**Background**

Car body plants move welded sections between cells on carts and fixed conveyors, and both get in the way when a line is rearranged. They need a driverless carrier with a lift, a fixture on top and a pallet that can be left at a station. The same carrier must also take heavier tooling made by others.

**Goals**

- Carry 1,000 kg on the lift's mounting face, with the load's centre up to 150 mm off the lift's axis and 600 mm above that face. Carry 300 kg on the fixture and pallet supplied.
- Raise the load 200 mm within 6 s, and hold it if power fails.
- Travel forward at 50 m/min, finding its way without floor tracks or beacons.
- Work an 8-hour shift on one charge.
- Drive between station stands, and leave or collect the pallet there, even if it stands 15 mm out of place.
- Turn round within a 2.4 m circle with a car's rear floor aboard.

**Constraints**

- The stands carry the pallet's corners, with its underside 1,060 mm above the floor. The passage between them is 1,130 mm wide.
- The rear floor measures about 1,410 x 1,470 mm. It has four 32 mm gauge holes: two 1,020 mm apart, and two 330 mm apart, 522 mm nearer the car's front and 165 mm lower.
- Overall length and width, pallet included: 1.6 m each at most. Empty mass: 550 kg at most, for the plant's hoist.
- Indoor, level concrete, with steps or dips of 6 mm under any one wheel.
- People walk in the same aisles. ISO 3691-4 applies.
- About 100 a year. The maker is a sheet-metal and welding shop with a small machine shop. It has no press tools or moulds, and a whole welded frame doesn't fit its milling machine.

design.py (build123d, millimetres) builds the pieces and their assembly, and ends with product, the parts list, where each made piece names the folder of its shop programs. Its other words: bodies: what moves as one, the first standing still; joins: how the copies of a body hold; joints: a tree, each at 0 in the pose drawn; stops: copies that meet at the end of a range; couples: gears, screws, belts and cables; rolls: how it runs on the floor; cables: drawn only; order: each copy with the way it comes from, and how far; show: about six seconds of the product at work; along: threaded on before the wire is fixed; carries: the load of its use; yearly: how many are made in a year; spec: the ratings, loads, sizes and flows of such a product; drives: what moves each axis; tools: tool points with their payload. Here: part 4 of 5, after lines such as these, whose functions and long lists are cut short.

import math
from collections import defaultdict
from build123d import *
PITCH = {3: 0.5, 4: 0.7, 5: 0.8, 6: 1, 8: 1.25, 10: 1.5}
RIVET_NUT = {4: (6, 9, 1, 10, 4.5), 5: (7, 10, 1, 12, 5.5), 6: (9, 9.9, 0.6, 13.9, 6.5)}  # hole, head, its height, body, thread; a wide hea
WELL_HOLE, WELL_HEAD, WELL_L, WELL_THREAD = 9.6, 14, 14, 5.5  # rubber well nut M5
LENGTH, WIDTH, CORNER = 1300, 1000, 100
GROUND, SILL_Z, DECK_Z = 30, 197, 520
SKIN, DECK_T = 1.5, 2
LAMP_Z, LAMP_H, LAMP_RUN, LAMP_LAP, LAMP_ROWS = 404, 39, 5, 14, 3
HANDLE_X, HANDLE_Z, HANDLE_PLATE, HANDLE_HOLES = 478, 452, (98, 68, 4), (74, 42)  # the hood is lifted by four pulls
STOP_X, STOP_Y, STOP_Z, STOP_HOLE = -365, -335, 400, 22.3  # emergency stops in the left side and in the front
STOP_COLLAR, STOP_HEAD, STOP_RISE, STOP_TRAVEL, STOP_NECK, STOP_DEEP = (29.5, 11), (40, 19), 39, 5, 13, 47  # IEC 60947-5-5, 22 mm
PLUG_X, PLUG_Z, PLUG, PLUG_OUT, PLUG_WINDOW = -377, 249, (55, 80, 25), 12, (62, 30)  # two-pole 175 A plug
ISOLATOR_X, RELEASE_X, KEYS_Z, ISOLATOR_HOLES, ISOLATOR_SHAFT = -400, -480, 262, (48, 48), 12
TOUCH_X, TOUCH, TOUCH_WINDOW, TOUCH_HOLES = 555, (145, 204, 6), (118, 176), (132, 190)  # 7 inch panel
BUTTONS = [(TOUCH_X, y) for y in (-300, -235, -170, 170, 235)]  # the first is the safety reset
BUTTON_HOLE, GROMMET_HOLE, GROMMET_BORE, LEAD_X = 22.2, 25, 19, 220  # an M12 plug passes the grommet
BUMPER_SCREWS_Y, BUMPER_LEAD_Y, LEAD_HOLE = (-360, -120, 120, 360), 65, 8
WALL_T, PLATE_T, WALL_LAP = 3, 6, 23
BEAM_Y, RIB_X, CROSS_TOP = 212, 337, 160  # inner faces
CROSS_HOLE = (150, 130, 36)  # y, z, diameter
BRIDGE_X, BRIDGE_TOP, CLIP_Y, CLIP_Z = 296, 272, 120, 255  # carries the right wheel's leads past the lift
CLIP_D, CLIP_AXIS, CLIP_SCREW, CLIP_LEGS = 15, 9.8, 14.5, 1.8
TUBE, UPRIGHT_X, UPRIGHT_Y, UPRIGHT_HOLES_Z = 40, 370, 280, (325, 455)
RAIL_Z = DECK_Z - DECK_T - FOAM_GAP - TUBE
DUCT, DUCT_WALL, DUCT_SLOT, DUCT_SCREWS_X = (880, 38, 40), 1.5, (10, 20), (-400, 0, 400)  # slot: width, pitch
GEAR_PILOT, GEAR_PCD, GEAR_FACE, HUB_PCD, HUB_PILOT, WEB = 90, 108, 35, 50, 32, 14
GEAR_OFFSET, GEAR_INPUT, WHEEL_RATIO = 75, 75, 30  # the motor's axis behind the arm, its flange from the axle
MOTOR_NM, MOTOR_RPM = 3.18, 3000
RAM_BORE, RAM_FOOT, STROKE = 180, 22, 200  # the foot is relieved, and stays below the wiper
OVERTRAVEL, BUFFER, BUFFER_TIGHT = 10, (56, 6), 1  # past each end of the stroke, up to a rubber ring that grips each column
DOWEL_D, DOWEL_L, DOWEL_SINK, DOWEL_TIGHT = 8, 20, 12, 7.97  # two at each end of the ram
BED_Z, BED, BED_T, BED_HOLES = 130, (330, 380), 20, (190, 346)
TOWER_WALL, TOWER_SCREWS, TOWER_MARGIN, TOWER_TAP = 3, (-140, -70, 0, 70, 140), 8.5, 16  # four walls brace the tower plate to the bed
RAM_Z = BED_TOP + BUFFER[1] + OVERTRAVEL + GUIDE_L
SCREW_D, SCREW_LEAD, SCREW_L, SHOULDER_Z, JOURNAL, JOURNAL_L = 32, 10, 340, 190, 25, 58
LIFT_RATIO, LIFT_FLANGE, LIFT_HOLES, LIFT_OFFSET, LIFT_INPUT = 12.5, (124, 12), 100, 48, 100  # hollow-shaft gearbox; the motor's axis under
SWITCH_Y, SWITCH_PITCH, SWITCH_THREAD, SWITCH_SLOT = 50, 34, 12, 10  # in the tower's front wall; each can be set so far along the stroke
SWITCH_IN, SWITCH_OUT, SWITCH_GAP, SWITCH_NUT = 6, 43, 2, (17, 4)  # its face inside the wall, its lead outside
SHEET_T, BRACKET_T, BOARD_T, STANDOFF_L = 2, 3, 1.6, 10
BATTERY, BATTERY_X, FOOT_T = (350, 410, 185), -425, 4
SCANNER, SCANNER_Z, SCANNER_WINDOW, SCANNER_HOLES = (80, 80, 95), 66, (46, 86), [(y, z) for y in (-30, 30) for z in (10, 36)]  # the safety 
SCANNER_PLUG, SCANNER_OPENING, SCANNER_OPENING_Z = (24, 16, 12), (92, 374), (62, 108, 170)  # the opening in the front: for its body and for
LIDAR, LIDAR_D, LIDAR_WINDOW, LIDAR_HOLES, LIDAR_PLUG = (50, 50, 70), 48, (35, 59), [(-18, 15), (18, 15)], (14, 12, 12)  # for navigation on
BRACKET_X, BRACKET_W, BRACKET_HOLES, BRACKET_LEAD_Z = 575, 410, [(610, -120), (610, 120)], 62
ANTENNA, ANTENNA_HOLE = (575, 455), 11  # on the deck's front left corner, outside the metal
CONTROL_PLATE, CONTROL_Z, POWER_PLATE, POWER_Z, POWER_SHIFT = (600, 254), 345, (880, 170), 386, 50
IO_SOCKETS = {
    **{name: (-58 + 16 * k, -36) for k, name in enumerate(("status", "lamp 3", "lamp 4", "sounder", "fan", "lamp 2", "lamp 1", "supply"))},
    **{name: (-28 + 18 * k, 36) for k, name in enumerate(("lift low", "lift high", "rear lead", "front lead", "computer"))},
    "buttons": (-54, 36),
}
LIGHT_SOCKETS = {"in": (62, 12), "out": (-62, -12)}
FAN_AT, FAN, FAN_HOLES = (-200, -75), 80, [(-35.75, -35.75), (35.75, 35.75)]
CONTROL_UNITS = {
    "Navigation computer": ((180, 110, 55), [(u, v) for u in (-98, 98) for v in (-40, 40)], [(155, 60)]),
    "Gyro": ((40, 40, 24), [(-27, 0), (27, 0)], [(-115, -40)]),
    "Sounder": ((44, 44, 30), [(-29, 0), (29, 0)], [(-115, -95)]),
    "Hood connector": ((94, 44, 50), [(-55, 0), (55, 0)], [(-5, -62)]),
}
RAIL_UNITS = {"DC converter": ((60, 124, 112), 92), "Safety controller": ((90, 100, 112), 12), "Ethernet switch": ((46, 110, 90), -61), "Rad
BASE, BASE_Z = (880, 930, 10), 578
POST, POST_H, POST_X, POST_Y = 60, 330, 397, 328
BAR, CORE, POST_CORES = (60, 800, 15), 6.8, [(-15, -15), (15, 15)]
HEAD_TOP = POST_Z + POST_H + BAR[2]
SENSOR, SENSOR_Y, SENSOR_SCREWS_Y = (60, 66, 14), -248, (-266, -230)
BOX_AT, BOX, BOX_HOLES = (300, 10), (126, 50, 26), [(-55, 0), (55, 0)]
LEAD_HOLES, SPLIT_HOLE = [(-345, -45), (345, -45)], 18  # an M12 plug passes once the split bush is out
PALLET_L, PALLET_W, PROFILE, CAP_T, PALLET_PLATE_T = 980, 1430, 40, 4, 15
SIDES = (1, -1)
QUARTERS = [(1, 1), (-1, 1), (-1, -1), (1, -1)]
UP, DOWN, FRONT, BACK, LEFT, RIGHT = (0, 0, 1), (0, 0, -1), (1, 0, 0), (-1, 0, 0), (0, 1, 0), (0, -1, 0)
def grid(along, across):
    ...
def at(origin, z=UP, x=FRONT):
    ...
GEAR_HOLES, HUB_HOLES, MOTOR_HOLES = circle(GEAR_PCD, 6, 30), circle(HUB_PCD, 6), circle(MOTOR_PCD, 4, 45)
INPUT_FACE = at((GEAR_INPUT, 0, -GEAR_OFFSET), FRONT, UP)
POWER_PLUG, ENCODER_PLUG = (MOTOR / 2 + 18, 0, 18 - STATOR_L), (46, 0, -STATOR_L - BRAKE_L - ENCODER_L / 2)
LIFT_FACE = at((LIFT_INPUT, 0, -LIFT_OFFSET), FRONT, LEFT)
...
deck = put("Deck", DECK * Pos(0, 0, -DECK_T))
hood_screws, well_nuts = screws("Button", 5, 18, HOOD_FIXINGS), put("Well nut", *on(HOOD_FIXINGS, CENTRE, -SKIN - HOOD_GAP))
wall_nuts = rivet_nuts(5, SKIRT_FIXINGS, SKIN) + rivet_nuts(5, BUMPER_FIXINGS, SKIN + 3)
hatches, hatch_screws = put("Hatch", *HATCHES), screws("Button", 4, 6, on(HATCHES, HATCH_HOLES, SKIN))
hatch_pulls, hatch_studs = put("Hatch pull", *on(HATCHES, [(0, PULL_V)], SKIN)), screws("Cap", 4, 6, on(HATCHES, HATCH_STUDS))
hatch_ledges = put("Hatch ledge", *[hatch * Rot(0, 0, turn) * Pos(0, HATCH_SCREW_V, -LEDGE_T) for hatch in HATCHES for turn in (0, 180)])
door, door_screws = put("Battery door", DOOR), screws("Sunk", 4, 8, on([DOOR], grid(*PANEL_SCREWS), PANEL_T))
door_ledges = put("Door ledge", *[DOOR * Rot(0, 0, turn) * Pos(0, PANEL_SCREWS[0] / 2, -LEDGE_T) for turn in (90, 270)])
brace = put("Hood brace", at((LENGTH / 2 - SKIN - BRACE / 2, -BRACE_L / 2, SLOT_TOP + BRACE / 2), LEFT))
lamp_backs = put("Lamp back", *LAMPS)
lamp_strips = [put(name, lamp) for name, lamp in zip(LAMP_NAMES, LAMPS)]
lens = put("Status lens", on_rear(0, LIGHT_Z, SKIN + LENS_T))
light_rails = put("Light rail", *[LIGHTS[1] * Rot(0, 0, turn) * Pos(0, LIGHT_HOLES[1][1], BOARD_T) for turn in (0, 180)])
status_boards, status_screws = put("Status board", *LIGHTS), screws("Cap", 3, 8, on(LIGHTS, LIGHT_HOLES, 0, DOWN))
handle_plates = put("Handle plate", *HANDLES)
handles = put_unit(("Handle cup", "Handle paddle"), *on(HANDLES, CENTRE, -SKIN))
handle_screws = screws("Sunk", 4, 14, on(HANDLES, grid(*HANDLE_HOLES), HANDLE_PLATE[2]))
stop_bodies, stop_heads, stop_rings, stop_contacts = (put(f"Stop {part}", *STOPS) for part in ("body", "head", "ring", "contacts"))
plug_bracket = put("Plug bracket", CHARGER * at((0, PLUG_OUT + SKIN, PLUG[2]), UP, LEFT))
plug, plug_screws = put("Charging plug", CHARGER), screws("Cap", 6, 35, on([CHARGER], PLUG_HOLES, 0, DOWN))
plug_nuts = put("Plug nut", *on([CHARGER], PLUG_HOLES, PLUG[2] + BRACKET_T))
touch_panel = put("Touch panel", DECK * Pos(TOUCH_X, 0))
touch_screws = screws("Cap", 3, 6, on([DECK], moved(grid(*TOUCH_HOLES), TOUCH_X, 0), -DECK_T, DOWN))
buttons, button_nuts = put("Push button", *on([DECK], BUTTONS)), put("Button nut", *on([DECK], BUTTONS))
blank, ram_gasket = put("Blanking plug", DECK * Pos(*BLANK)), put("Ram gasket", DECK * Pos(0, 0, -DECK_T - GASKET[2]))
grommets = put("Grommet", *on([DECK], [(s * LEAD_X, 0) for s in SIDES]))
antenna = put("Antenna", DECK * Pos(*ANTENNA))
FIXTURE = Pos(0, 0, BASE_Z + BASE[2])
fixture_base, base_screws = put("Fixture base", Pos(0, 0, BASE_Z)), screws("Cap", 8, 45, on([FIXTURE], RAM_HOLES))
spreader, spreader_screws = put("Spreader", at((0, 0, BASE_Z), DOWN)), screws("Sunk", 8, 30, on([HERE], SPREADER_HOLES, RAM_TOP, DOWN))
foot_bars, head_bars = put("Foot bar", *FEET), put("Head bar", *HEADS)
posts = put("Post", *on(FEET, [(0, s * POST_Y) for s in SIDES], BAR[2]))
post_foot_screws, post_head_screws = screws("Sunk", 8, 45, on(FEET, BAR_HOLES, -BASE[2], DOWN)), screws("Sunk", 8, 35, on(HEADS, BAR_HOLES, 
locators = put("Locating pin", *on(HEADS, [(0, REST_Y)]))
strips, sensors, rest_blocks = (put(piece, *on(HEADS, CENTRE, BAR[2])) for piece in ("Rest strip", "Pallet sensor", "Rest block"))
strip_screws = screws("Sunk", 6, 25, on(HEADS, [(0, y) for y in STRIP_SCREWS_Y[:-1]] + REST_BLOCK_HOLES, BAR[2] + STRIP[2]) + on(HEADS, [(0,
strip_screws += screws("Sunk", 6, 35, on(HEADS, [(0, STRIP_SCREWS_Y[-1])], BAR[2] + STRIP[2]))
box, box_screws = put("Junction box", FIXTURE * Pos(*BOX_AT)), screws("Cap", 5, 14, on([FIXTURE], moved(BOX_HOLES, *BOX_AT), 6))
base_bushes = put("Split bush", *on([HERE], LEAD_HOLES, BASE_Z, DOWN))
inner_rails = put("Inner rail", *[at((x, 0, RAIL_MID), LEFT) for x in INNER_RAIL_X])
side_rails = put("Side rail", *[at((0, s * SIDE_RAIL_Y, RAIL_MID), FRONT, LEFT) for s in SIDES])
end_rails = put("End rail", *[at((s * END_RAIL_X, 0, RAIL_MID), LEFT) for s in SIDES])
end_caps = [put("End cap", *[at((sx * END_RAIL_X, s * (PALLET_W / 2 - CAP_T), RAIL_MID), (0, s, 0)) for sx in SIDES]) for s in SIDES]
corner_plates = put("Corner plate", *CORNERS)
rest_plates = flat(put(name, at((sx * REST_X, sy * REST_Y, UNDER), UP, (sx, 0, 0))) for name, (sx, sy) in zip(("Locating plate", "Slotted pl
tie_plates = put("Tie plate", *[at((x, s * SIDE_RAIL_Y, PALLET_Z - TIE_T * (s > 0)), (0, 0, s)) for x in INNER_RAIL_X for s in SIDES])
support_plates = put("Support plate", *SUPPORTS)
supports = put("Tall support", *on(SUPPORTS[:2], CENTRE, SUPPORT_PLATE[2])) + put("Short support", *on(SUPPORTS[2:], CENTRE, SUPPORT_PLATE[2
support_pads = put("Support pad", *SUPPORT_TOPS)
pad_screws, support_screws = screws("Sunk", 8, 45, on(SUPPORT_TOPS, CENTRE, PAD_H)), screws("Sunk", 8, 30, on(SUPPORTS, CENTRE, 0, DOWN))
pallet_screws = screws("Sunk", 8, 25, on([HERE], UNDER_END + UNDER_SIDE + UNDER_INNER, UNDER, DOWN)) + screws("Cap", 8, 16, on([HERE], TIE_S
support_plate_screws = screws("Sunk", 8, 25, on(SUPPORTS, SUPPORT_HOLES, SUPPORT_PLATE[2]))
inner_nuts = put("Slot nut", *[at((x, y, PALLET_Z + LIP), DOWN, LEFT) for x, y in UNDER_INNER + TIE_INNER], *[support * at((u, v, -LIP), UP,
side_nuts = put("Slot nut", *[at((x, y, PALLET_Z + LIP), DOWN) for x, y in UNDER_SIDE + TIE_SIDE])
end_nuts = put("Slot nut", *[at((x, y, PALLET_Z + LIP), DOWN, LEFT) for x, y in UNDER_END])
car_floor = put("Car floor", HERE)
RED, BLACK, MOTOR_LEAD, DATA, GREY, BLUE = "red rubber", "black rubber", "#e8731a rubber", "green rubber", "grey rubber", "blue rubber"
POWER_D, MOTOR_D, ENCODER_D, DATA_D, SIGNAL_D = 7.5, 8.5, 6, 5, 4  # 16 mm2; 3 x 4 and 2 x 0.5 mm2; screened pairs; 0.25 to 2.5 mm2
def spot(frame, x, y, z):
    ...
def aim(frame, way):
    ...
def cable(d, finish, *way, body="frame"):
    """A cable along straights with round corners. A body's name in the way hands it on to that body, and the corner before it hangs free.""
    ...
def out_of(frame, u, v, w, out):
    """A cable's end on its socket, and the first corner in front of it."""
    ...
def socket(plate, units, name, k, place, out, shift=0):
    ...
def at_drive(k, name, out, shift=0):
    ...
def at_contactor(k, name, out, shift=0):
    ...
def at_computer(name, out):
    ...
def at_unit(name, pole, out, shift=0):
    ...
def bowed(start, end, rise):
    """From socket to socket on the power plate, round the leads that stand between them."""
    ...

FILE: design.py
def at_battery(name, y):
    """Sideways out of its plug, as far as y."""
    side, z = BATTERY_POSTS[name]
    return [spot(PACK, -(BATTERY[0] + PLUG_DEPTH) / 2, side * v, z) for v in (PLUG_EDGE, y)]


def from_battery(name, to):
    """Forward along the battery's left side, under the power plate, and up to a socket on it."""
    (end, corner), (x, y, _) = at_battery(name, UPRIGHT_Y - 42), to[1]
    turn = min(x, -200)
    below = [(turn, corner[1], corner[2])] if corner[2] > POWER_Z - 95 else []
    z = 250 if below else corner[2]
    return [end, corner, *[(u - 60, v, w) for u, v, w in below], *[(u, v, z) for u, v, _ in below], (x, corner[1], z), (x, y, z), *to[::-1]]


def at_terminal(name, row, k, x):
    """Terminal k from the left of a rail unit's upper (1) or lower (-1) row, led straight out to x."""
    (width, _, depth), u = RAIL_UNITS[name]
    end = spot(DIN, u + width / 2 - 7 - 9 * k, row * TERMINAL_ROW, depth + SOCKET_H)
    return [end, (x, end[1], end[2])]


def at_board(name, x):
    end = spot(IO, *IO_SOCKETS[name], BOARD_T)
    return [end, (x, end[1], end[2])]


def lane(side, k):
    """Where cable k lies in the left or right duct."""
    return side * (UPRIGHT_Y + TUBE / 2 + 12 + 7.5 * (k // 4)), RAIL_Z + 11 + 7 * (k % 4)


def from_duct(side, k, x, up=False):
    """Along the duct from x to its front mouth, and down in front of the control plate. It enters through a slot below, or from the rear mouth."""
    y, z = lane(side, k)
    return [(x, y, RAIL_Z - 24)] * up + [(x, y, z), (DUCT[0] / 2 + 60 - 5 * (k % 4), y, z), (525 + 5 * (k // 4), side * 272, 420 + 5 * (k % 4))]


def to_board(side, k, name):
    x = 430 + 2 * k
    below = [(545 + 4 * (k // 4), -205, 300 + 5 * (k % 4)), (x + 30, 20, 300 + 5 * (k % 4))] if side < 0 else [(x + 20, 268, 300 - 4 * k)]
    return below + at_board(name, x)[::-1]


def to_safety(side, k):
    x = 537 + 3 * k
    return [(x, side * 225, 452 + 5 * (k % 3))] + [(x, at_terminal("Safety controller", 1, k, x)[0][1] + side * 40, 452 + 5 * (k % 3))] + at_terminal("Safety controller", 1, k, x)[::-1]


def from_floor(name, row, k, x, y, z):
    """From the front bay through the axle plate's window at y and z, under the front axle, and up behind it to a unit's terminal."""
    end, corner = at_terminal(name, row, k, x)
    return [(530, y, z), (445, y, z), (445, y, 322), (x, end[1], 322), corner, end]


PLUG_SIZE, _, (PLUG_AT,) = CONTROL_UNITS["Hood connector"]


def hood_lead(d, finish, k, *way):
    """From something on the hood, along the hood to its front, and back into place k of the hood's half of the connector."""
    end = spot(CONTROL, PLUG_AT[0] + 8 * (k - 5), PLUG_AT[1], PLUG_SIZE[2] + SOCKET_H)
    return cable(d, finish, *way, (HOOD_FRONT + 2 * abs(k - 5), *end[1:]), end)


def along_hood(side, x, k):
    """Under the deck, outside the ducts, from x to the front."""
    y, z = side * (395 + 6 * k), DECK_Z - 16
    return [(x, y, z), (HOOD_FRONT - 20, y, z), (HOOD_FRONT + 10, side * 240, 340 + 6 * k)]


def from_connector(side, k, y):
    """Sideways out of the frame's half of the connector, as far as y."""
    end = spot(CONTROL, PLUG_AT[0] + side * PLUG_SIZE[0] / 2, PLUG_AT[1] + 10 * (k % 3 - 1), 32 + 10 * (k // 3))
    return [end, (end[0], y, end[2])]


def connector_to_board(k, name):
    start, corner = from_connector(1, k, 58)
    return cable(3, GREY, start, corner, *at_board(name, start[0])[::-1])


def connector_to_terminal(d, finish, k, name, terminal, x):
    (start, _), (end, corner) = from_connector(-1, k, 0), at_terminal(name, -1, terminal, x)
    return cable(d, finish, start, (start[0], -75, start[2]), (490, -98, start[2]), (x, end[1], start[2] + 20), corner, end)


HOOD_FRONT = 600
ISOLATOR_STUDS = [out_of(KEYS[0], 0, v, -55, -40) for v in (16, -16)]
BATTERY_CABLES = [
    cable(POWER_D, RED, *from_battery("plus", at_unit("Main fuse", "lower", 32))),
    cable(POWER_D, RED, *at_unit("Main fuse", "upper", 45), (ISOLATOR_X, 397, 408), *ISOLATOR_STUDS[0][::-1]),
    cable(POWER_D, RED, *ISOLATOR_STUDS[1], (-360, 395, 280), (-177, 424, 280), *at_contactor(1, "lower", 42, -3)[::-1]),
    cable(POWER_D, RED, *at_contactor(1, "upper", 30), *at_contactor(0, "upper", 30)[::-1]),
    cable(POWER_D, RED, *at_contactor(0, "lower", 30), *at_drive(2, "supply in", 51, 4)[::-1]),
    cable(POWER_D, BLACK, *from_battery("minus", at_drive(2, "supply in", 33, -4))),
    *[cable(POWER_D, colour, *at_drive(k + 1, "supply out", out, shift), *at_drive(k, "supply in", out, -shift)[::-1]) for k in (0, 1) for colour, out, shift in ((RED, 30, 2), (BLACK, 39, 7))],
    *[cable(POWER_D, colour, *out_of(CHARGER * at((u, PLUG[1], 10), LEFT), 0, 0, 0, out), *at_battery(name, WIDTH / 2 + PLUG_OUT - PLUG[1] - out)[::-1]) for colour, name, u, out in ((RED, "charge plus", -14, 60), (BLACK, "charge minus", 14, 75))],
    cable(POWER_D, RED, *bowed(at_contactor(0, "upper", 56, 6), at_unit("Precharge fuse", "upper", 92), 0)),
    cable(SIGNAL_D, RED, *bowed(at_unit("Precharge fuse", "lower", 24), at_unit("Precharge resistor", "lower", 34), 28)),
    cable(SIGNAL_D, RED, *bowed(at_unit("Precharge resistor", "upper", 34), at_unit("Chopper fuse", "upper", 24, 4), -28)),
    cable(POWER_D, RED, *bowed(at_contactor(0, "lower", 66, 6), at_unit("Chopper fuse", "lower", 102), -40)),
    cable(SIGNAL_D, RED, *at_unit("Chopper fuse", "upper", 70, -4), *at_unit("Brake chopper", "plus", 60)[::-1]),
    cable(SIGNAL_D, BLACK, *at_drive(2, "supply in", 91, -7), *at_unit("Brake chopper", "minus", 96)[::-1]),
    cable(POWER_D, RED, *bowed(at_contactor(1, "lower", 30, 5), at_unit("Control fuse", "lower", 66), -16)),
    cable(SIGNAL_D, RED, *at_unit("Control fuse", "upper", 24), (-260, 370, RAIL_Z - 24), *from_duct(1, 0, -260, True), (553, 200, 446), *at_terminal("DC converter", 1, 0, 553)[::-1]),
    cable(SIGNAL_D, BLACK, *at_drive(0, "supply out", 25), (547, 330, 400), (547, 200, 426), *at_terminal("DC converter", 1, 1, 547)[::-1]),
]


def wheel_lead(k, d, finish, name, plug, z):
    """From a drive, under the power plate and over the beams, down to a wheel's motor with a free loop."""
    start, end = at_drive(k + 1, name, 35), spot(MOTORS[k], *plug)
    over = [(start[1][0], BEAM_Y + 40, z), *[(BRIDGE_X + PLATE_T + CLIP_AXIS, y, z) for y in (BEAM_Y + 40, -MOTOR_Y)]] * k
    return cable(d, finish, *start, (start[1][0], start[1][1], z), *over, (end[0], end[1], z), f"{('left', 'right')[k]} arm", end)


def lift_lead(d, finish, name, plug):
    start, end = at_drive(0, name, 35), spot(MOTORS[2], *plug)
    return cable(d, finish, *start, (start[1][0], start[1][1], 277), (end[0], 160, 277), (end[0], 160, end[2]), end)


def switch_lead(switch, k, x):
    """From a switch of the lift, to the right and up into the duct."""
    end, corner = out_of(switch, 0, 0, SWITCH_OUT, x - BED[0] / 2 - TOWER_WALL - SWITCH_OUT)
    return [end, corner, (x, -200, end[2]), (x, -240, RAIL_Z - 40), *from_duct(-1, k, x, True)]


MOTOR_CABLES = [
    *[wheel_lead(k, MOTOR_D, MOTOR_LEAD, "motor", POWER_PLUG, CLIP_Z + ENCODER_D / 2) for k in (0, 1)],
    *[wheel_lead(k, ENCODER_D, DATA, "encoder", ENCODER_PLUG, CLIP_Z - MOTOR_D / 2) for k in (0, 1)],
    lift_lead(MOTOR_D, MOTOR_LEAD, "motor", POWER_PLUG),
    lift_lead(ENCODER_D, DATA, "encoder", ENCODER_PLUG),
    cable(DATA_D, BLUE, *at_computer("bus", 30), (492, 345, 370), *at_drive(0, "bus out", 48, -4)[::-1]),
    *[cable(DATA_D, BLUE, *at_drive(k, "bus in", 50), *at_drive(k + 1, "bus out", 50)[::-1]) for k in (0, 1)],
    cable(DATA_D, BLUE, *from_battery("signal", at_drive(2, "bus in", 50))),
]

SCANNER_LEAD = out_of(SCANNER_BACK, 0, SCANNER_PLUG_Z, SCANNER_PLUG[2] - BRACKET_T, 24)
LIDAR_LEADS = [out_of(LIDAR_BACK, u, LIDAR_PLUG_Z, LIDAR_PLUG[2] - BRACKET_T, 20) for u in (3.5, -3.5)]
EDGE_LEADS = [out_of(bumper * at((8, BUMPER_LEAD_Y, 0), BACK, UP), 0, 0, 0, out) for bumper, out in zip(BUMPERS, (34, 100))]

SAFETY_CABLES = [
    *[cable(SIGNAL_D, DATA, *at_drive(k + 1, "speed", 24), (x, 386, RAIL_Z - 24), *from_duct(1, 5 + k, x, True), *to_safety(1, k)) for k, x in enumerate((140, 0))],
    *[cable(3, GREY, *switch_lead(switch, 3 + k, 240 + 20 * k), *to_safety(-1, 7 + k)) for k, switch in enumerate(PLACES["Final limit switch"])],
    connector_to_terminal(DATA_D, GREY, 0, "Safety controller", 7, 545),
    cable(SIGNAL_D, GREY, *out_of(KEYS[1], 0, 0, -70, -25), (-440, 375, 288), (-49, 380, 288), *at_drive(2, "stop out", 18)[::-1]),
    *[cable(SIGNAL_D, GREY, *at_contactor(k, "coil", 20), (x, 398, RAIL_Z - 24), *from_duct(1, 2 + k, x, True), *to_safety(1, 2 + k)) for k, x in enumerate((-80, -160))],
    cable(SIGNAL_D, GREY, *at_drive(0, "stop in", 18), (360, 380, 380), (360, 380, RAIL_Z - 40), *from_duct(1, 4, 340, True), *to_safety(1, 4)),
    *[cable(SIGNAL_D, GREY, *at_drive(k, "stop out", 18), *at_drive(k + 1, "stop in", 18)[::-1]) for k in (0, 1)],
    cable(SIGNAL_D, GREY, *EDGE_LEADS[0], *[(BRACKET_X + dx, BUMPER_LEAD_Y, BRACKET_LEAD_Z) for dx in (20, -25)], (548, -60, 60), *from_floor("Safety controller", -1, 1, 535, -85, 60)),
    cable(SIGNAL_D, GREY, *EDGE_LEADS[1], (-480, -CROSS_HOLE[0], CROSS_HOLE[1]), (-275, -CROSS_HOLE[0], CROSS_HOLE[1]), (-275, -255, CROSS_HOLE[1] - 15), (-300, -260, 420), *from_duct(-1, 0, -300, True), *to_safety(-1, 6)),
    cable(DATA_D, GREY, *SCANNER_LEAD, (548, -75, 70), *from_floor("Safety controller", -1, 5, 540, -100, 62)),
    cable(3, GREY, *at_unit("Brake chopper", "heat", 20), (-420, 376, RAIL_Z - 24), *from_duct(1, 7, -420, True), *to_safety(1, 5)),
    cable(3, GREY, *out_of(KEYS[1], 10, 0, -70, -25), (-500, 340, 440), (-500, *lane(1, 1)), *from_duct(1, 1, -460), (570, 200, 350), *at_terminal("Safety controller", -1, 2, 570)[::-1]),
]

BOARD_CABLES = [
    cable(SIGNAL_D, RED, *at_terminal("DC converter", -1, 0, 539), *at_computer("supply", 77)[::-1]),
    cable(SIGNAL_D, RED, *at_terminal("DC converter", -1, 1, 545), (505, 200, 285), *at_board("supply", 430)[::-1]),
    *[cable(SIGNAL_D, RED, *at_terminal("DC converter", -1, 5 - k, 549 + 5 * k), *at_terminal(name, -1, 0, 549 + 5 * k)[::-1]) for k, name in enumerate(("Ethernet switch", "Radio client"))],
    cable(SIGNAL_D, RED, *at_terminal("DC converter", -1, 3, 565), *at_terminal("Safety controller", -1, 0, 565)[::-1]),
    cable(SIGNAL_D, RED, *from_connector(-1, 5, -70), (500, -70, 293), (556, -24, 310), *at_terminal("DC converter", -1, 2, 556)[::-1]),
    connector_to_terminal(DATA_D, DATA, 1, "Ethernet switch", 4, 560),
    cable(DATA_D, DATA, *at_terminal("Ethernet switch", 1, 2, 519), *at_terminal("Radio client", 1, 2, 519)[::-1]),
    cable(DATA_D, DATA, *at_terminal("Ethernet switch", -1, 1, 582), *at_terminal("Safety controller", -1, 3, 582)[::-1]),
    cable(DATA_D, DATA, *at_terminal("Ethernet switch", -1, 2, 575), *at_computer("network", 113)[::-1]),
    cable(DATA_D, DATA, *LIDAR_LEADS[0], (550, -120, 90), *from_floor("Ethernet switch", -1, 3, 520, -165, 68)),
    cable(3, RED, *LIDAR_LEADS[1], (550, -110, 82), *from_floor("DC converter", 1, 4, 590, -140, 64)),
    cable(SIGNAL_D, GREY, *socket(CONTROL, CONTROL_UNITS, "Gyro", 0, (0, 0), 55), *at_computer("gyro", 24)[::-1]),
    cable(SIGNAL_D, BLUE, *at_computer("board", 20), *at_board("computer", 482)[::-1]),
    cable(3, GREY, *socket(CONTROL, CONTROL_UNITS, "Sounder", 0, (0, -12), 20), *at_board("sounder", 457)[::-1]),
    cable(3, GREY, spot(CONTROL, FAN_AT[0] + FAN / 2, FAN_AT[1] + 8.5, 15), (411.6, -72, 278.5), (411.6, -72, 320), (411.6, 40, 320), (448, 62, 305), *at_board("fan", 448)[::-1]),
    *[connector_to_board(k, name) for k, name in enumerate(("status", "lamp 3", "buttons", "lamp 4", "lamp 2", "lamp 1"))],
    *[cable(3, GREY, *switch_lead(switch, 1 + k, 280 + 20 * k), *to_board(-1, 1 + k, name)) for k, (switch, name) in enumerate(zip(PLACES["Lift switch"], ("lift low", "lift high")))],
]


def lamp_lead(k, place):
    sx, sy = QUARTERS[k]
    start = out_of(LAMPS[k] * at((2 - LAMP_RUN, CORNER - SKIN, 0), RIGHT), 0, 0, 0, 25)
    return hood_lead(3, GREY, place, *start, *(along_hood(sy, -560, 0) if sx < 0 else [(HOOD_FRONT - 15, sy * 300, 330)]))


BUTTON_PINS = [spot(DECK, x, y, -37) for x, y in BUTTONS]
HOOD_CABLES = [
    *[lamp_lead(k, place) for k, place in enumerate((10, 9, 1, 0))],
    hood_lead(SIGNAL_D, GREY, 2, *out_of(LIGHTS[0], *LIGHT_SOCKETS["in"], 0, -22), (-615, -345, 490), *along_hood(-1, -540, 1)),
    *[cable(SIGNAL_D, GREY, *out_of(a, *LIGHT_SOCKETS["out"], 0, -22), *out_of(b, *LIGHT_SOCKETS["in"], 0, -22)[::-1]) for a, b in zip(LIGHTS, LIGHTS[1:])],
    hood_lead(SIGNAL_D, GREY, 3, *out_of(STOPS[0], 5, 0, -STOP_DEEP, -20), (HOOD_FRONT - 10, -260, 350)),
    hood_lead(SIGNAL_D, GREY, 8, *out_of(STOPS[1], 5, 0, -STOP_DEEP, -20), *along_hood(1, STOP_X - 5, 2)),
    hood_lead(3, GREY, 4, *out_of(DECK, TOUCH_X + 5.5, BUTTONS[0][1], -37, -20), (HOOD_FRONT + 10, -200, 400)),
    *[cable(3, GREY, (x0, y0 + 5.5, z0), (x0, y0 + 5.5, z0 - 12), (x1, y1 - 5.5, z1 - 12), (x1, y1 - 5.5, z1)) for (x0, y0, z0), (x1, y1, z1) in zip(BUTTON_PINS[1:], BUTTON_PINS[2:])],
    hood_lead(DATA_D, GREY, 7, *out_of(DECK, TOUCH_X + 5.5, BUTTONS[-1][1], -37, -22), (HOOD_FRONT + 10, 150, 400)),
    hood_lead(DATA_D, DATA, 5, *out_of(DECK, HOOD_FRONT, -70, -30, -70)),
    hood_lead(SIGNAL_D, RED, 6, *out_of(DECK, HOOD_FRONT, 41, -30, -70)),
    cable(3, BLACK, *out_of(DECK, *ANTENNA, -12, -40), (620, 300, 468), (620, -216, 468), *at_terminal("Radio client", 1, 0, 620)[::-1]),
]


def at_box(k, out):
    return out_of(FIXTURE * Pos(*BOX_AT), *BOX_PORTS[k], BOX[2] + 12, out)


def fixture_lead(side, name, k, *on_base):
    """From the board, through a tie, to a hanging loop under the deck, which pays out through the grommet as the ram rises. It unplugs at the junction box."""
    x, (hole_x, hole_y), low = side * LEAD_X, LEAD_HOLES[side > 0], DECK_Z - STROKE - 30
    held = RAIL_Z - TIE_DROP
    fixed = [*to_board(-1, k, name)[::-1], *from_duct(-1, k, x)[::-1], (x, lane(-1, k)[0], held), (x, -70, held), (x, -70, low)]
    seen = [(x, 0, DECK_Z + 17), (side * 290, -10, DECK_Z + 25), (hole_x, hole_y, BASE_Z - 22)]
    return cable(SIGNAL_D, BLACK, *fixed, "ram", (x, 0, low), *seen, *on_base)


BASE_TOP, SENSOR_Z = BASE_Z + BASE[2], HEAD_TOP + SENSOR[2] / 2
WAVES = [(-300, -30, 3), (-200, 0, 4), (-140, 10, 2.5), (-50, 10, 9), (0, 10, 4), (60, 10, 7), (130, 10, 15), (195, 10, 4)]  # x, y, above the base
SENSOR_LEADS = [[(s * (POST_X - SENSOR[0] / 2), y, SENSOR_Z), (s * (POST_X - SENSOR[0] / 2 - 14), y, SENSOR_Z)] for s, y in ((1, -230), (1, -245), (-1, -274))]
HEAD_LOW = HEAD_TOP - BAR[2] - 3
FIXTURE_CABLES = [
    fixture_lead(-1, "rear lead", 7, (*LEAD_HOLES[0], BASE_TOP + 21), *[(x, y, BASE_TOP + z) for x, y, z in WAVES], (228, 0, BASE_TOP + 56), *at_box(0, 18)[::-1]),
    fixture_lead(1, "front lead", 6, (*LEAD_HOLES[1], BASE_TOP + 56), *at_box(4, 18)[::-1]),
    cable(3, BLACK, *SENSOR_LEADS[0], (353, -190, HEAD_LOW), (POST_X, -26, HEAD_LOW), (POST_X, 24, 906), (POST_X, 130, 776), (POST_X, 240, 675), (340, 200, BASE_TOP + 3), (335, 90, BASE_TOP + 3), (332, 60, BASE_TOP + 52), *at_box(5, 14)[::-1], body="ram"),
    cable(3, BLACK, *SENSOR_LEADS[1], (353, -205, HEAD_LOW), (385, -100, HEAD_LOW), (POST_X, 55, HEAD_LOW), (POST_X, 22, 900), (POST_X, 158, 776), (POST_X, 255, 675), (325, 210, BASE_TOP + 3), (305, 90, BASE_TOP + 3), (300, 60, BASE_TOP + 52), *at_box(3, 14)[::-1], body="ram"),
    cable(3, BLACK, *SENSOR_LEADS[2], (-364, -POST_Y, 900), (-364, -POST_Y, BASE_TOP + 2), (-300, -20, BASE_TOP + 2), (-120, 22, BASE_TOP + 2), (210, 22, BASE_TOP + 2), (232, 22, BASE_TOP + 52), *at_box(1, 14)[::-1], body="ram"),
]


# ---------------------------------------------------------------- product

ORANGE, WHITE, DARK = "#d8502a paint", "#f1f1f1 paint", "#23233a paint"
STEEL, SHEET, ALUMINIUM, PROFILE_ALLOY = "mild steel S235", "steel DC01", "aluminium 6061-T6", "aluminium 6063-T6"
MADE = [
    (STEEL, ORANGE, ["Base plate", "Cross plate", "Axle plate", "Pivot plate", "Fork pad", "Bed gusset", "Bed ledge", "Cable bridge", "Rib", "Rear rib", "Upright foot", "Front wall", "Rear wall", "Key plate", "Bearer", "Upright", "Deck rail", "Cross rail"]),
    ("structural steel S355", ORANGE, ["Main beam"]),
    (SHEET, WHITE, ["Hood wrap", "Hood side", "Deck", "Plug bracket", "Hatch"]),
    (STEEL, WHITE, ["Hatch ledge", "Door ledge", "Hood brace"]),
    (SHEET, DARK, ["Skirt", "Front skirt", "Scanner sill", "Lamp back"]),
    (ALUMINIUM, "#4a4856 paint", ["Battery door"]),
    (STEEL, "zinc steel", ["Scanner bracket", "Tower end", "Tower side", "Switch flag"]),
    ("galvanised steel DX51D", "zinc steel", ["Battery tray"]),
    (STEEL, "blackened steel", ["Swing arm", "Arm pad", "Axle pad", "Pivot hub", "Fork plate", "Pivot cheek", "Lift bed"]),
    ("structural steel S355", "blackened steel", ["Front axle"]),
    ("steel C45", "blackened steel", ["Bearing housing", "Column collar", "Locating pin"]),
    ("steel C45", "ground steel", ["Pivot pin"]),
    ("hardened shaft steel", "ground steel", ["Guide column"]),
    ("free-cutting steel 11SMnPb30", "zinc steel", ["Tall support", "Short support", "Battery peg"]),
    (ALUMINIUM, "aluminium", ["Control plate", "Power plate", "Light rail", "Tower plate", "Carriage", "Spreader", "Fixture base", "Foot bar", "Head bar", "Corner plate", "Rest plate", "Locating plate", "Slotted plate", "Tie plate", "Support plate"]),
    (ALUMINIUM, "grey anodised aluminium", ["Handle plate"]),
    (ALUMINIUM, "#343a55 anodised aluminium", ["Ram"]),
    (PROFILE_ALLOY, "aluminium", ["Post", "End rail", "Side rail", "Inner rail", "Bumper carrier"]),
    ("acetal (POM)", "#9a9aa2 plastic", ["Support pad"]),
    ("PA6", "#8f8680 plastic", ["Rest strip"]),
    ("PA6", "black plastic", ["Rest block"]),
    ("acrylic", "#6f7068 plastic", ["Status lens"]),
    ("FR4", "green", ["IO board", "Status board"]),
]


def tapped(thread, points, z0, z1, frame=HERE):
    return [{"male": False, "d": thread, "pitch": PITCH[thread], "from": spot(frame, x, y, z0), "to": spot(frame, x, y, z1)} for x, y in points]


def threaded(male, diameter, pitch, z0, z1):
    return [{"male": male, "d": diameter, "pitch": pitch, "from": [0, 0, z0], "to": [0, 0, z1]}]


def bought(name, material, finish, grams, threads=None, **more):
    return {"bought": name, "material": material, "finish": finish, "grams": grams, **({"threads": threads} if threads else {}), **more}


CASTOR_UNIT = "heavy twin-wheel swivel castor, top plate 135 x 110, two 125 x 30 polyurethane wheels, 600 kg"
MOTOR_UNIT = "servo motor 48 V 1000 W, 3.18 N m, 3000 rpm, with 24 V 4 N m spring brake and safety-rated sine encoder"
WHEEL_GEAR_UNIT = "right-angle planetary gearbox 30:1, flange output on taper bearings with lip seal, 130 N m, 5 kN radial"
LIFT_GEAR_UNIT = "right-angle bevel planetary gearbox 12.5:1, 20 mm keyed hollow shaft, 60 N m"
WHEEL_UNIT = "drive wheel 200 x 60, polyurethane 93 Shore A on cast iron, 800 kg"
SCREW_UNIT = "ball screw and nut 32 x 10, thread 340 long, 47.1 kN"
TAPER_UNIT = "taper roller bearing 30205, 25 x 52 x 16.25"
STOP_UNIT = "emergency stop button 22 mm, 40 mm head, twist release, 2 NC, 24 V 3 A"
HANDLE_UNIT = "recessed paddle pull handle, 500 N"
BUTTON_UNIT = "panel push button 22 mm, momentary, flush, 24 V 5 A"
ISOLATOR_UNIT = "battery isolator switch with pull-out knob, rear mounted, 48 V 100 A"
DUCT_UNIT = "slotted wiring duct 38 x 40 with snap-on cover, 880 long"
BOUGHT = {
    "Castor plate": bought(CASTOR_UNIT, "steel", "zinc steel", 950),
    "Castor fork": bought(CASTOR_UNIT, "steel", "zinc steel", 1350),
    "Castor wheel": bought(CASTOR_UNIT, "polyurethane", "dark grey", 950),
    "Motor stator": bought(MOTOR_UNIT, "aluminium", "black paint", 2300),
    "Motor rotor": bought(MOTOR_UNIT, "steel", "steel", 1150),
    "Motor brake": bought(MOTOR_UNIT, "steel", "grey steel", 650),
    "Motor encoder": bought(MOTOR_UNIT, "aluminium", "red plastic", 120),
    "Wheel gearbox": bought(WHEEL_GEAR_UNIT, "aluminium", "aluminium", 3300, tapped(8, GEAR_HOLES, 0, -14) + tapped(6, MOTOR_HOLES, 0, -16, INPUT_FACE)),
    "Wheel gearbox output": bought(WHEEL_GEAR_UNIT, "steel", "steel", 2000, tapped(8, HUB_HOLES, GEAR_FACE, GEAR_FACE - 20)),
    "Wheel gearbox input": bought(WHEEL_GEAR_UNIT, "steel", "steel", 180),
    "Wheel core": bought(WHEEL_UNIT, "cast iron", "grey paint", 3280),
    "Wheel tread": bought(WHEEL_UNIT, "polyurethane", "#26242c plastic", 620),
    "Pivot bush": bought("flanged plain bush 25 x 28 x 21.5, flange 35, steel-backed PTFE", "steel", "bronze", 25),
    "Dowel": {"bought": f"ISO2338 {DOWEL_D}x{DOWEL_L}"},
    "Stop nut": {"bought": "ISO4032 M4"},
    "Plug nut": {"bought": "ISO7040 M6"},
    **{
        f"Rivet nut M{m}": bought(f"blind rivet nut M{m}, {head} head, sheet 0.5-3, steel", "zinc steel", "zinc steel", grams, tapped(m, CENTRE, RIVET_NUT[m][4] - RIVET_NUT[m][3], -RIVET_NUT[m][3]))
        for m, head, grams in ((4, "flat", 1.4), (5, "flat", 2), (6, "reduced", 3.4))
    },
    "Well nut": bought("rubber well nut M5 for a 9.6 mm hole, tapered head 14 x 2.5", "rubber EPDM", "black rubber", 2.5, tapped(5, CENTRE, WELL_THREAD - WELL_L, -WELL_L)),
    "Lift gearbox": bought(LIFT_GEAR_UNIT, "aluminium", "aluminium", 2700, tapped(6, MOTOR_HOLES, 0, -16, LIFT_FACE)),
    "Lift gearbox output": bought(LIFT_GEAR_UNIT, "steel", "steel", 550),
    "Lift gearbox input": bought(LIFT_GEAR_UNIT, "steel", "steel", 330),
    "Ball screw": bought(SCREW_UNIT, "bearing steel", "bright steel", 2330, threaded(True, JOURNAL, 1.5, -JOURNAL_L, 11 - JOURNAL_L)),
    "Ball nut": bought(SCREW_UNIT, "bearing steel", "grey steel", 935),
    "Taper cup": bought(TAPER_UNIT, "bearing steel 100Cr6", "ground steel", 50),
    "Taper cone": bought(TAPER_UNIT, "bearing steel 100Cr6", "ground steel", 100),
    "Grease ring": bought("steel sealing ring AV for a 30205 bearing", "steel", "zinc steel", 4),
    "Lock nut": bought("self-locking bearing nut KM5, M25 x 1.5", "steel", "blackened steel", 30, threaded(False, JOURNAL, 1.5, 0, 7)),
    "Parallel key": bought("parallel key DIN 6885 A 6 x 6 x 32", "steel C45", "steel", 9),
    "Guide bush": bought("oilless bronze guide bush with graphite plugs 40 x 52 x 117, flanged, 25 N/mm2", "bronze", "bronze", 990),
    "Lift buffer": bought("polyurethane buffer ring 56 x 39 x 6", "rubber", "black rubber", 9),
    "Wiper": bought("press-in rod wiper 220 x 234 x 10", "rubber NBR", "black rubber", 90),
    "Ram gasket": bought("self-adhesive foam ring 236 x 276 x 6", "foam", "black rubber", 12),
    "Deck foam": bought("self-adhesive foam strip 30 x 6", "foam", "black rubber", 25),
    "Lift switch": bought("inductive proximity switch M12 x 1, 24 V, 4 mm, with lock nut", "brass", "nickel", 30, threaded(True, SWITCH_THREAD, 1, 0, -TOWER_WALL - SWITCH_IN)),
    "Final limit switch": bought("inductive safety switch M12 x 1, 24 V, 4 mm, two channels, with lock nut", "brass", "yellow paint", 30, threaded(True, SWITCH_THREAD, 1, 0, -TOWER_WALL - SWITCH_IN)),
    "Switch nut": bought("lock nut M12 x 1, 17 across flats", "brass", "nickel", 4.5, threaded(False, SWITCH_THREAD, 1, 0, SWITCH_NUT[1])),
    "Scanner": bought("compact safety laser scanner 24 V 6 W, 5 m protective field, switched field sets", "aluminium", "#2a2a2a plastic", 800, tapped(5, [(z, y) for y, z in SCANNER_HOLES], 0, -10, at((-SCANNER[0] / 2, 0, 0), BACK, UP))),

    "Lidar": bought("navigation lidar 24 V 4 W, 270 degrees, 30 m, Ethernet", "aluminium", "#2a2a2a plastic", 150, tapped(4, [(z, y) for y, z in LIDAR_HOLES], 0, -10, at((-LIDAR[0] / 2, 0, 0), BACK, UP))),
    "Antenna": bought("self-adhesive puck antenna 2.4 and 5 GHz, for a metal ground plane", "ABS", "#f1f1f1 plastic", 30),
    "Battery": bought("lithium iron phosphate battery 48 V 80 Ah, 100 A, steel case, with BMS protection, thermistors, a fused 40 A charge port and three angled plugs", "steel", "#31508c paint", 40000),
    "Servo drive": bought("servo drive 48 V, 30 A rated, 60 A peak, CAN, safe stop and torque off, brake output, encoder output", "aluminium", "black paint", 650),
    "Contactor": bought("DC contactor 48 V 100 A, 24 V coil, mirror contact", "PA6-GF30", "light grey plastic", 430),
    "Main fuse": bought("covered fuse holder with 80 A 58 V fuse", "PA6-GF30", "black plastic", 150),
    "Control fuse": bought("covered fuse holder with 10 A 58 V fuse", "PA6-GF30", "black plastic", 45),
    "Chopper fuse": bought("covered fuse holder with 15 A 58 V slow fuse", "PA6-GF30", "black plastic", 45),
    "Precharge fuse": bought("covered fuse holder with 1 A 58 V slow fuse", "PA6-GF30", "black plastic", 45),
    "Precharge resistor": bought("covered pre-charge resistor 22 ohm 50 W", "aluminium", "#c8a030 anodised aluminium", 70),
    "Brake chopper": bought("brake chopper 58 V with its resistor, 300 W, 2 kW peak, and a thermal cut-out contact that opens at 140 C", "aluminium", "aluminium", 650),
    "Brake release": bought("key-switched brake release with its own 24 V 1 Ah battery and charger, and a sprung second position with two contacts", "ABS", "grey plastic", 330, tapped(4, grid(*ISOLATOR_HOLES), 0, -10)),
    "Hood connector": bought("keyed industrial connector, 42 poles and Ethernet, 24 V 10 A, socket and plug", "aluminium", "grey paint", 380),
    "Navigation computer": bought("fanless navigation computer 24 V 25 W", "aluminium", "dark grey paint", 1300),
    "Gyro": bought("yaw gyro module 24 V 1 W", "aluminium", "red paint", 60),
    "Sounder": bought("warning sounder 24 V 1 W", "ABS", "black plastic", 45),
    "Mounting rail": bought("mounting rail EN 60715 35 x 7.5, 290 long", "steel", "zinc steel", 105),
    "DC converter": bought("DC converter 48 V to 24 V 240 W, with rail clip and fused outputs", "aluminium", "aluminium", 800),
    "Safety controller": bought("safety controller 24 V 5 W, two-channel, with speed monitor for two axes and rail clip", "PC", "yellow plastic", 450),
    "Ethernet switch": bought("Ethernet switch, 5 ports, 24 V 3 W, with rail clip", "aluminium", "blue paint", 300),
    "Radio client": bought("wireless LAN client 24 V 5 W, with rail clip", "aluminium", "grey paint", 300),
    "Wiring duct": bought(DUCT_UNIT, "PVC", "grey plastic", 230),
    "Duct cover": bought(DUCT_UNIT, "PVC", "grey plastic", 75),
    "Fan": bought("fan 80 x 25 with finger guard, 24 V 2 W", "PBT", "black plastic", 90),
    "Board standoff": bought("brass board pillar M3, 10 high, with stud", "brass", "brass", 2, threaded(True, 3, PITCH[3], 0, -6) + tapped(3, CENTRE, STANDOFF_L, 2)),
    "Contact edge": bought("safety contact edge 30 x 42, 24 V, cut to length and terminated", "rubber EPDM", "black rubber", 650),
    "Front lamp strip": bought("sleeved LED strip, three rows, 24 V 6 W, smoked, self-adhesive", "silicone", "#16121f plastic", 15),
    "Rear lamp strip": bought("sleeved LED strip, three rows, 24 V 6 W, amber, self-adhesive", "silicone", "#a06a28 plastic", 15),
    "Stop body": bought(STOP_UNIT, "PA6", "yellow plastic", 10, threaded(True, 22, 1.5, 0, -STOP_NECK)),
    "Stop head": bought(STOP_UNIT, "PA6", "red plastic", 18),
    "Stop ring": bought(STOP_UNIT, "PA6", "black plastic", 2, threaded(False, 22, 1.5, -SKIN, -SKIN - 6)),
    "Stop contacts": bought(STOP_UNIT, "PA6", "dark grey plastic", 28),
    "Handle cup": bought(HANDLE_UNIT, "PA6-GF30", "black plastic", 90, tapped(4, grid(*HANDLE_HOLES), 0, -10)),
    "Handle paddle": bought(HANDLE_UNIT, "stainless steel 304", "stainless steel", 30),
    "Hatch pull": bought("push-in flush pull for an 80 x 24 opening", "PA6", "black plastic", 10),
    "Blanking plug": bought("blind rubber grommet for a 22 mm hole, 2 mm panel", "rubber", "#9a9aa2 rubber", 2),
    "Charging plug": bought("two-pole battery connector 175 A 48 V, grey", "PC", "grey plastic", 160),
    "Isolator": bought(ISOLATOR_UNIT, "PA6-GF30", "black plastic", 220, tapped(4, grid(*ISOLATOR_HOLES), 0, -10)),
    "Isolator knob": bought(ISOLATOR_UNIT, "PA6", "red plastic", 15),
    "Touch panel": bought("7 inch touch panel 24 V 6 W, with M3 brass inserts", "ABS", "#3a3a42 plastic", 600, tapped(3, grid(*TOUCH_HOLES), 0, 5)),
    "Push button": bought(BUTTON_UNIT, "stainless steel 304", "stainless steel", 34, threaded(True, 22, 1, 0, -16)),
    "Button nut": bought(BUTTON_UNIT, "nickel brass", "nickel", 5, threaded(False, 22, 1, -DECK_T, -DECK_T - 3)),
    "Grommet": bought("rubber grommet for a 25 mm hole, 25 x 19, 2 mm panel", "rubber", "black rubber", 2.5),
    "Split bush": bought("split cable bush for an 18 mm hole", "rubber", "black rubber", 3.5),
    "Lead bush": bought("push-in cable bush for an 8 mm hole", "rubber", "black rubber", 0.5),
    "Cable clip": bought("one-piece plastic-coated steel cable clamp for a 15 mm bundle, M5", "zinc steel", "zinc steel", 8.2),
    "Tie mount": bought("self-adhesive cable tie mount 28 x 28, with tie", "PA6", "black plastic", 3),
    "Pallet sensor": bought("flat inductive pallet sensor 24 V", "PBT", "black plastic", 130),
    "Junction box": bought("sensor junction box, six M12 ports, 24 V", "PBT", "black plastic", 200),
    "End cap": bought("end cap for 40 x 40 profile", "PA6", "black plastic", 7),
    "Slot nut": bought("T-slot nut for profile, slot 8, M8, drop-in with ball, steel", "mild steel", "zinc steel", 12.6, tapped(8, CENTRE, 1.2, -6.4)),
    "Car floor": bought("car rear floor assembly, the load", "steel", "#b4b6be paint", 28000, prop=True),
}


def step(names, way, travel):
    return {"put": list(names), "from": list(way), "travel": travel}


def place_of(name):
    piece, _, number = name.rpartition("-")
    return PLACES[piece][int(number) - 1]


def driven_in(names, travel=None):
    """Screws, and others that come along their own axis: a step for each direction."""
    ways = defaultdict(list)
    for name in names:
        ways[tuple(aim(place_of(name), UP))].append(name)
    return [step(group, way, travel or max(SCREWS[name.rpartition("-")[0]][2] for name in group) + 1) for way, group in ways.items()]


def group(name, steps, way, travel):
    return [{"group": name, "steps": steps}, step([f"@{name}"], way, travel)]


def pairs(first, second, how):
    return [[a, b, how] for a, b in zip(first, second)]


def each(names, others, how):
    return [[a, b, how] for a in names for b in others]


def nearest(names, others, how):
    return [[a, min(others, key=lambda b: (place_of(a).position - place_of(b).position).length), how] for a in names]


def castor_steps(k):
    return [step([castor_plates[k], forks[k], *castor_wheels[k]], DOWN, 170), *driven_in(castor_screws[k], 170)]


def hub_steps(k):
    out, inward = aim(HUBS[k], UP), aim(HUBS[k], DOWN)
    return [step([hubs[k]], out, 30), step([outer_bushes[k]], out, 22), step([inner_bushes[k]], inward, 22)]


def rocker_steps(k, name):
    """A whole rocker is built on the bench, and goes in and comes out from below, on four screws."""
    out, inward = (0, SIDES[k], 0), (0, -SIDES[k], 0)
    steps = [
        {"put": [arms[k]]},
        step([arm_pads[k]], DOWN, 70),
        *hub_steps(k),
        step([wheel_cases[k], wheel_outputs[k], wheel_inputs[k]], inward, 45),
        *driven_in(gearbox_screws[k]),
        step(motors[k], FRONT, 40),
        *driven_in(motor_screws[k]),
        step(wheels[k], out, 20),
        *driven_in(wheel_screws[k]),
        *castor_steps(1 + k),
        *group(f"{name} fork", [{"put": [fork_plates[k]]}, step(cheeks[k], DOWN, 20)], UP, 110),
        *driven_in([pins[k]], 95),
        *driven_in([pin_screws[k]]),
    ]
    return group(f"{name} rocker", steps, DOWN, 200)


SIDE_NAMES = ("left", "right")
FRAME_STEPS = [
    {"put": base_plate},
    step(beams, UP, 20),
    step(cross_plates + axle_plates + gussets, UP, 170),
    step(bed_ledges, UP, 85),
    step(pivot_plate, UP, 170),
    step(fork_pads, BACK, 10),
    step(ribs, UP, 170),
    step(feet, UP, 100),
    step(walls[:1], FRONT, 660),
    step(walls[1:], BACK, 660),
    step(bearers + bridge, UP, 20),
    step(key_plate, UP, 40),
    step(uprights, UP, 50),
    step(deck_rails, UP, 20),
    step(cross_rails, UP, 50),
    *driven_in(wall_nuts + well_nuts + upright_nuts + rail_nuts, 15),
    step(clips, FRONT, 10),
    *driven_in(clip_screws),
]
WHEEL_STEPS = [
    {"group": "front axle", "steps": [{"put": front_axle}, step(axle_pads, DOWN, 12), *hub_steps(2)]},
    {"put": ["@front axle"], "path": [[0, 0, 140], [260, 0, 0]]},
    *driven_in(pins[2:], 95),
    *driven_in(pin_screws[2:]),
    *castor_steps(0),
    *castor_steps(3),
    *flat(rocker_steps(k, name) for k, name in enumerate(SIDE_NAMES)),
    *driven_in(fork_screws),
]
SLIDE_STEPS = [
    {"put": carriage},
    step(guide_bushes, UP, 115),
    step(flag, DOWN, 10),
    *driven_in(guide_screws + flag_screws),
    step(ball_screw + ball_nut, DOWN, 300),
    *driven_in(nut_screws),
    *group("dowelled ram", [{"put": ram}, step(dowels[:2], DOWN, 15), step(dowels[2:], UP, 15)], UP, 285),
    *driven_in(ram_screws),
]
LIFT_STEPS = [
    {"put": bed},
    step(housing, UP, 20),
    *driven_in(housing_screws),
    step(tapers[0], UP, 20),
    step(grease_rings[:1], UP, 10),
    *flat(group(f"column {k + 1}", [{"put": [collars[k]]}, step([columns[k]], UP, 45)], DOWN, 390) for k in range(4)),
    *driven_in(collar_screws),
    step(low_buffers, UP, 370),
    *group("slide", SLIDE_STEPS, UP, 430),
    step(tapers[1], DOWN, 70),
    step(grease_rings[1:], DOWN, 60),
    step(lock_nut, DOWN, 55),
    step(high_buffers, UP, 100),
    *group("tower", [{"put": tower}, step(wiper, DOWN, 18)], UP, 100),
    step(key, FRONT, 6),
    *group("lift drive", [{"put": lift_case + lift_output + lift_input}, step(motors[2], FRONT, 40), *driven_in(motor_screws[2])], DOWN, 50),
    *driven_in(lift_gear_screws),
    *group("switch wall", [{"put": tower_walls[:1]}, step(lift_switches, FRONT, 12), step(switch_nuts, BACK, 8)], FRONT, 140),
    *driven_in(tower_walls[1:], 20),
    *driven_in(tower_screws),
]
CONTROL_STEPS = [
    {"put": control_plate},
    step(control_units + din_rail + fan + board_standoffs, FRONT, 10),
    step(io_board, FRONT, 10),
    *driven_in(control_unit_screws + din_screws + fan_screws + io_screws),
    *[step([unit], RIGHT, 280) for unit in rail_units],
]
CONTROL_LEAN = 15  # the plate comes down leaning forward, between the deck rails' ends and the front axle, and is then swung upright
ELECTRIC_STEPS = [
    {"group": "scanners", "steps": [{"put": scanner_bracket}, step(scanner + lidar, FRONT, 15), *driven_in(scanner_screws), *driven_in(bracket_bush, 12)]},
    {"put": ["@scanners"], "path": [[-20, 0, 0], [0, 0, 170]]},
    *driven_in(bracket_screws),
    {"group": "control plate", "steps": CONTROL_STEPS},
    {"put": ["@control plate"], "turn": {"at": spot(CONTROL, 0, -CONTROL_PLATE[1] / 2, 0), "axis": LEFT, "angle": CONTROL_LEAN}, "path": [[320 * math.tan(math.radians(CONTROL_LEAN)), 0, 320]]},
    *driven_in(control_screws),
    {"put": sill, "path": [[0, 0, 55], [250, 0, 0]]},
    *driven_in(sill_screws),
    *group("power plate", [{"put": power_plate}, step(power_units, LEFT, 10), *driven_in(power_unit_screws)], LEFT, 200),
    *driven_in(power_screws),
    step(isolator + brake_release, RIGHT, 15),
    *driven_in(key_screws),
    *group("tray", [{"put": tray}, *[step([nut], (0, -s, 0), 20) for nut, s in zip(stop_nuts, SIDES)], *driven_in(tray_stop_screws)], UP, 25),
    step(pegs, UP, 15),
    *driven_in(peg_screws),
    step(ducts, UP, 45),
    *driven_in(duct_screws, 45),
    *driven_in(duct_covers, 10),
    step(deck_foam, UP, 10),
    step(tie_mounts, DOWN, 15),
]
SKIRT_STEPS = [
    *[step([name], way, travel) for names, travel in ((skirts, 260), (carriers, 30)) for name, way in zip(names, (FRONT, BACK))],
    *driven_in(skirt_screws + bumper_screws),
    *driven_in(bumper_bushes, 12),
    *[step([name], way, 40) for name, way in zip(contact_edges, (FRONT, BACK))],
]
HOOD_STEPS = [
    {"put": deck},
    step(hood_sides[1:], DOWN, 20),
    step(hood_sides[:1], LEFT, 20),
    step(plug_bracket, LEFT, 20),
    step(hatch_ledges[:2] + brace, BACK, 20),
    step(hatch_ledges[2:], RIGHT, 20),
    step(door_ledges, FRONT, 20),
    *[step([back], (-sx, -sy, 0), 10) for back, (sx, sy) in zip(lamp_backs, QUARTERS)],
    *[step(names, (sx, sy, 0), 10) for names, (sx, sy) in zip(lamp_strips, QUARTERS)],
    step(lens + light_rails, FRONT, 20),
    step(status_boards, FRONT, 20),
    *driven_in(status_screws),
    *[step(unit, (0, -sy, 0), 20) for unit, (_, sy) in zip(handles, QUARTERS)],
    *driven_in(handle_plates, 15),
    *driven_in(handle_screws + hatch_studs),
    *driven_in(stop_bodies + stop_heads, 20),
    *[step([name], aim(stop, DOWN), 20) for names in (stop_rings, stop_contacts) for name, stop in zip(names, STOPS)],
    step(plug, LEFT, 75),
    {"put": plug_nuts, "path": [[0, 0, 10], [0, 60, 0], [0, 0, -250]]},
    *driven_in(plug_screws),
    step(touch_panel + buttons + blank + grommets + antenna, UP, 40),
    *driven_in(touch_screws),
    step(button_nuts + ram_gasket, DOWN, 40),
]
FIXTURE_STEPS = [
    {"put": fixture_base},
    step(base_bushes + spreader, DOWN, 12),
    *driven_in(spreader_screws),
    step(foot_bars + box, UP, 10),
    step(posts, UP, 10),
    *driven_in(post_foot_screws + box_screws),
    step(head_bars, UP, 10),
    *driven_in(post_head_screws),
    step(locators, UP, 20),
    step(strips + sensors + rest_blocks, UP, 65),
    *driven_in(strip_screws),
]
PALLET_STEPS = [
    {"put": inner_rails},
    step(inner_nuts, LEFT, PALLET_W),
    step(side_rails, UP, 45),
    step(side_nuts, FRONT, PALLET_L),
    step(end_rails, UP, 45),
    step(end_nuts, LEFT, PALLET_W),
    *driven_in(flat(end_caps), 12),
    step(corner_plates + rest_plates + tie_plates, DOWN, 10),
    *driven_in(pallet_screws),
    *flat(group(f"support {k + 1}", [{"put": [support_plates[k]]}, step([supports[k]], UP, 10), *driven_in([support_screws[k]])], UP, 10) for k in range(4)),
    *driven_in(support_plate_screws),
    step(support_pads, UP, 10),
    *driven_in(pad_screws),
]

# Frame, arms, axle and forks: MAG fillet welds. Hood: TIG, ground flush outside; its ledges and brace stitched on from inside.
# Lamps, lens, light rails, foam, tie mounts and antenna: self-adhesive tape, drawn without its thickness
# All screws in steel or aluminium threads go in with threadlocker, but for those of hood, hatches, door and battery.
JOINS = [
    *each(beams + cross_plates + axle_plates + pivot_plate + gussets + ribs + walls, base_plate, "weld"),
    *each(cross_plates + axle_plates + pivot_plate + bearers + bridge + walls, beams, "weld"),
    *each(fork_pads + walls[1:], pivot_plate, "weld"),
    *pairs(fork_pads, ribs[1:3], "weld"),
    *pairs(gussets, [bed_ledges[sy < 0] for _, sy in QUARTERS], "weld"),
    *pairs(gussets + bed_ledges, [beams[sy < 0] for _, sy in QUARTERS] + beams, "weld"),
    *pairs(ribs + feet, 2 * [beams[sy < 0] for _, sy in QUARTERS], "weld"),
    *pairs(ribs, [walls[sx < 0] for sx, _ in QUARTERS], "weld"),
    *each(key_plate, walls[1:], "weld"),
    *pairs(feet, ribs, "weld"),
    *pairs(uprights, feet, "weld"),
    *pairs(uprights, [deck_rails[sy < 0] for _, sy in QUARTERS], "weld"),
    *each(cross_rails, deck_rails, "weld"),
    [*walls, "weld"],
    *[[nut, walls[place_of(nut).position.X < 0], "crimp"] for nut in wall_nuts],
    *[[nut, walls[place_of(nut).position.X < 0], "press"] for nut in well_nuts],
    *nearest(upright_nuts, uprights, "crimp"),
    *nearest(rail_nuts, deck_rails, "crimp"),
    *pairs(arm_pads + axle_pads + hubs, arms + 2 * front_axle + arms + front_axle, "weld"),
    *flat(each(pair, [plate], "weld") for pair, plate in zip(cheeks, fork_plates)),
    *pairs(outer_bushes + inner_bushes, 2 * hubs, "press"),
    *each([cup for cup, _ in tapers], housing, "press"),
    *each(tapers[0][1:], ball_screw, "press"),  # the lower cone slides, and the lock nut sets it
    *each(wiper, tower, "press"),
    *pairs(low_buffers + high_buffers, 2 * columns, "press"),
    *pairs(columns, collars, "press"),
    *each(guide_bushes, carriage, "press"),
    *each(dowels, ram, "press"),
    *each(rail_units, din_rail, "clamp"),  # their sprung clips snap on from the front; drawn rigid and slid on from the end
    *each(antenna, deck, "glue"),
    *pairs(contact_edges, carriers, "snap"),
    *each(hood_sides, deck, "weld"),
    [*hood_sides, "weld"],
    *each(plug_bracket + door_ledges, hood_sides[1:], "weld"),
    *each(hatch_ledges + brace, hood_sides[:1], "weld"),
    *pairs(deck_foam + ram_gasket + tie_mounts, deck_rails + deck + 2 * deck_rails[1:], "glue"),
    *pairs(lamp_backs, [hood_sides[min(sx, sy) < 0] for sx, sy in QUARTERS], "glue"),
    *flat(each(names, [back], "glue") for names, back in zip(lamp_strips, lamp_backs)),
    *each(lens + light_rails, hood_sides[1:], "glue"),
    *pairs(knob + bumper_bushes + bracket_bush + base_bushes + hatch_pulls, isolator + walls + scanner_bracket + 2 * fixture_base + hatches, "press"),
    *pairs(locators, head_bars, "press"),
    *pairs(flat(end_caps), 2 * end_rails, "press"),
    *pairs(rest_plates, [strips[sx < 0] for sx, _ in QUARTERS], "rests"),
    *pairs(rest_plates[:1:-1], rest_blocks, "rests"),
    *each(car_floor, support_pads, "rests"),
]

CASTOR_NAMES = ("front left", "rear left", "rear right", "front right")
FIXTURE_COPIES = fixture_base + spreader + spreader_screws + base_bushes + base_screws + foot_bars + head_bars + posts + post_foot_screws + post_head_screws + locators + strips + sensors + rest_blocks + strip_screws + box + box_screws
PALLET_COPIES = inner_rails + side_rails + end_rails + flat(end_caps) + corner_plates + rest_plates + tie_plates + support_plates + supports + support_pads
PALLET_COPIES += pad_screws + support_screws + pallet_screws + support_plate_screws + inner_nuts + side_nuts + end_nuts + car_floor
BODIES = {
    "frame": base_plate,
    "ram": carriage + ball_nut + nut_screws + guide_bushes + guide_screws + flag + flag_screws + ram + dowels + ram_screws + FIXTURE_COPIES + PALLET_COPIES,
    "lift screw": ball_screw + [cone for _, cone in tapers] + grease_rings + lock_nut + key + lift_output,
    "lift rotor": lift_input + [motors[2][1]],
}
JOINTS = [
    {"name": "lift", "type": "slide", "on": "frame", "moves": "ram", "at": [0, 0, RAM_Z], "axis": UP, "range": [-OVERTRAVEL, STROKE + OVERTRAVEL]},
    {"name": "lift screw", "type": "hinge", "on": "frame", "moves": "lift screw", "at": [0, 0, SHOULDER_Z], "axis": UP},
    {"name": "lift rotor", "type": "hinge", "on": "frame", "moves": "lift rotor", "at": [LIFT_INPUT, 0, BED_Z - LIFT_OFFSET], "axis": FRONT},
]
COUPLES = [
    {"follows": "lift screw", "drive": "lift", "ratio": -360 / SCREW_LEAD, "between": ball_screw + ball_nut, "unit": True},
    {"follows": "lift rotor", "drive": "lift screw", "ratio": LIFT_RATIO, "between": lift_input + lift_output, "unit": True},
]
STOPS_AT = [{"joint": "lift", "at": end, "between": [guide_bushes[0], buffers[0]]} for end, buffers in ((-OVERTRAVEL, low_buffers), (STROKE + OVERTRAVEL, high_buffers))]

# Ratings from motor and gearing: 90% through a wheel's gearbox, 80% through the lift's gearbox and ball screw
# Lift at full load: 10.7 kN takes 1.7 of the motor's 3.18 N m, and its drive gives no more than rated. Only steel gears and a key lie between
# the screw and the brake, which holds three times what runs back.
# Braking with the load forward, the tyres pass 1200 N (780 N on a dusty floor), less than the brakes' 2400 N. So the drives stop the vehicle, and
# the brakes fall at rest; only if power fails do the wheels skid. A 5% slope pulls 700 N, and is taken lowered, straight and at a creep.
LIFT_TURNS = LIFT_RATIO / SCREW_LEAD  # of the motor, for each mm
LIFT_FORCE = round(0.8 * MOTOR_NM * math.tau * LIFT_TURNS * 1000, -2)
DRIVES = [{"joint": "lift", "by": motors[2][:2], "rated": LIFT_FORCE, "peak": LIFT_FORCE, "speed": int(MOTOR_RPM / 60 / LIFT_TURNS), "brake": True}]
WHEEL_TORQUE = int(0.9 * MOTOR_NM * WHEEL_RATIO)  # the drives are capped here, so that they can't lift the front castors
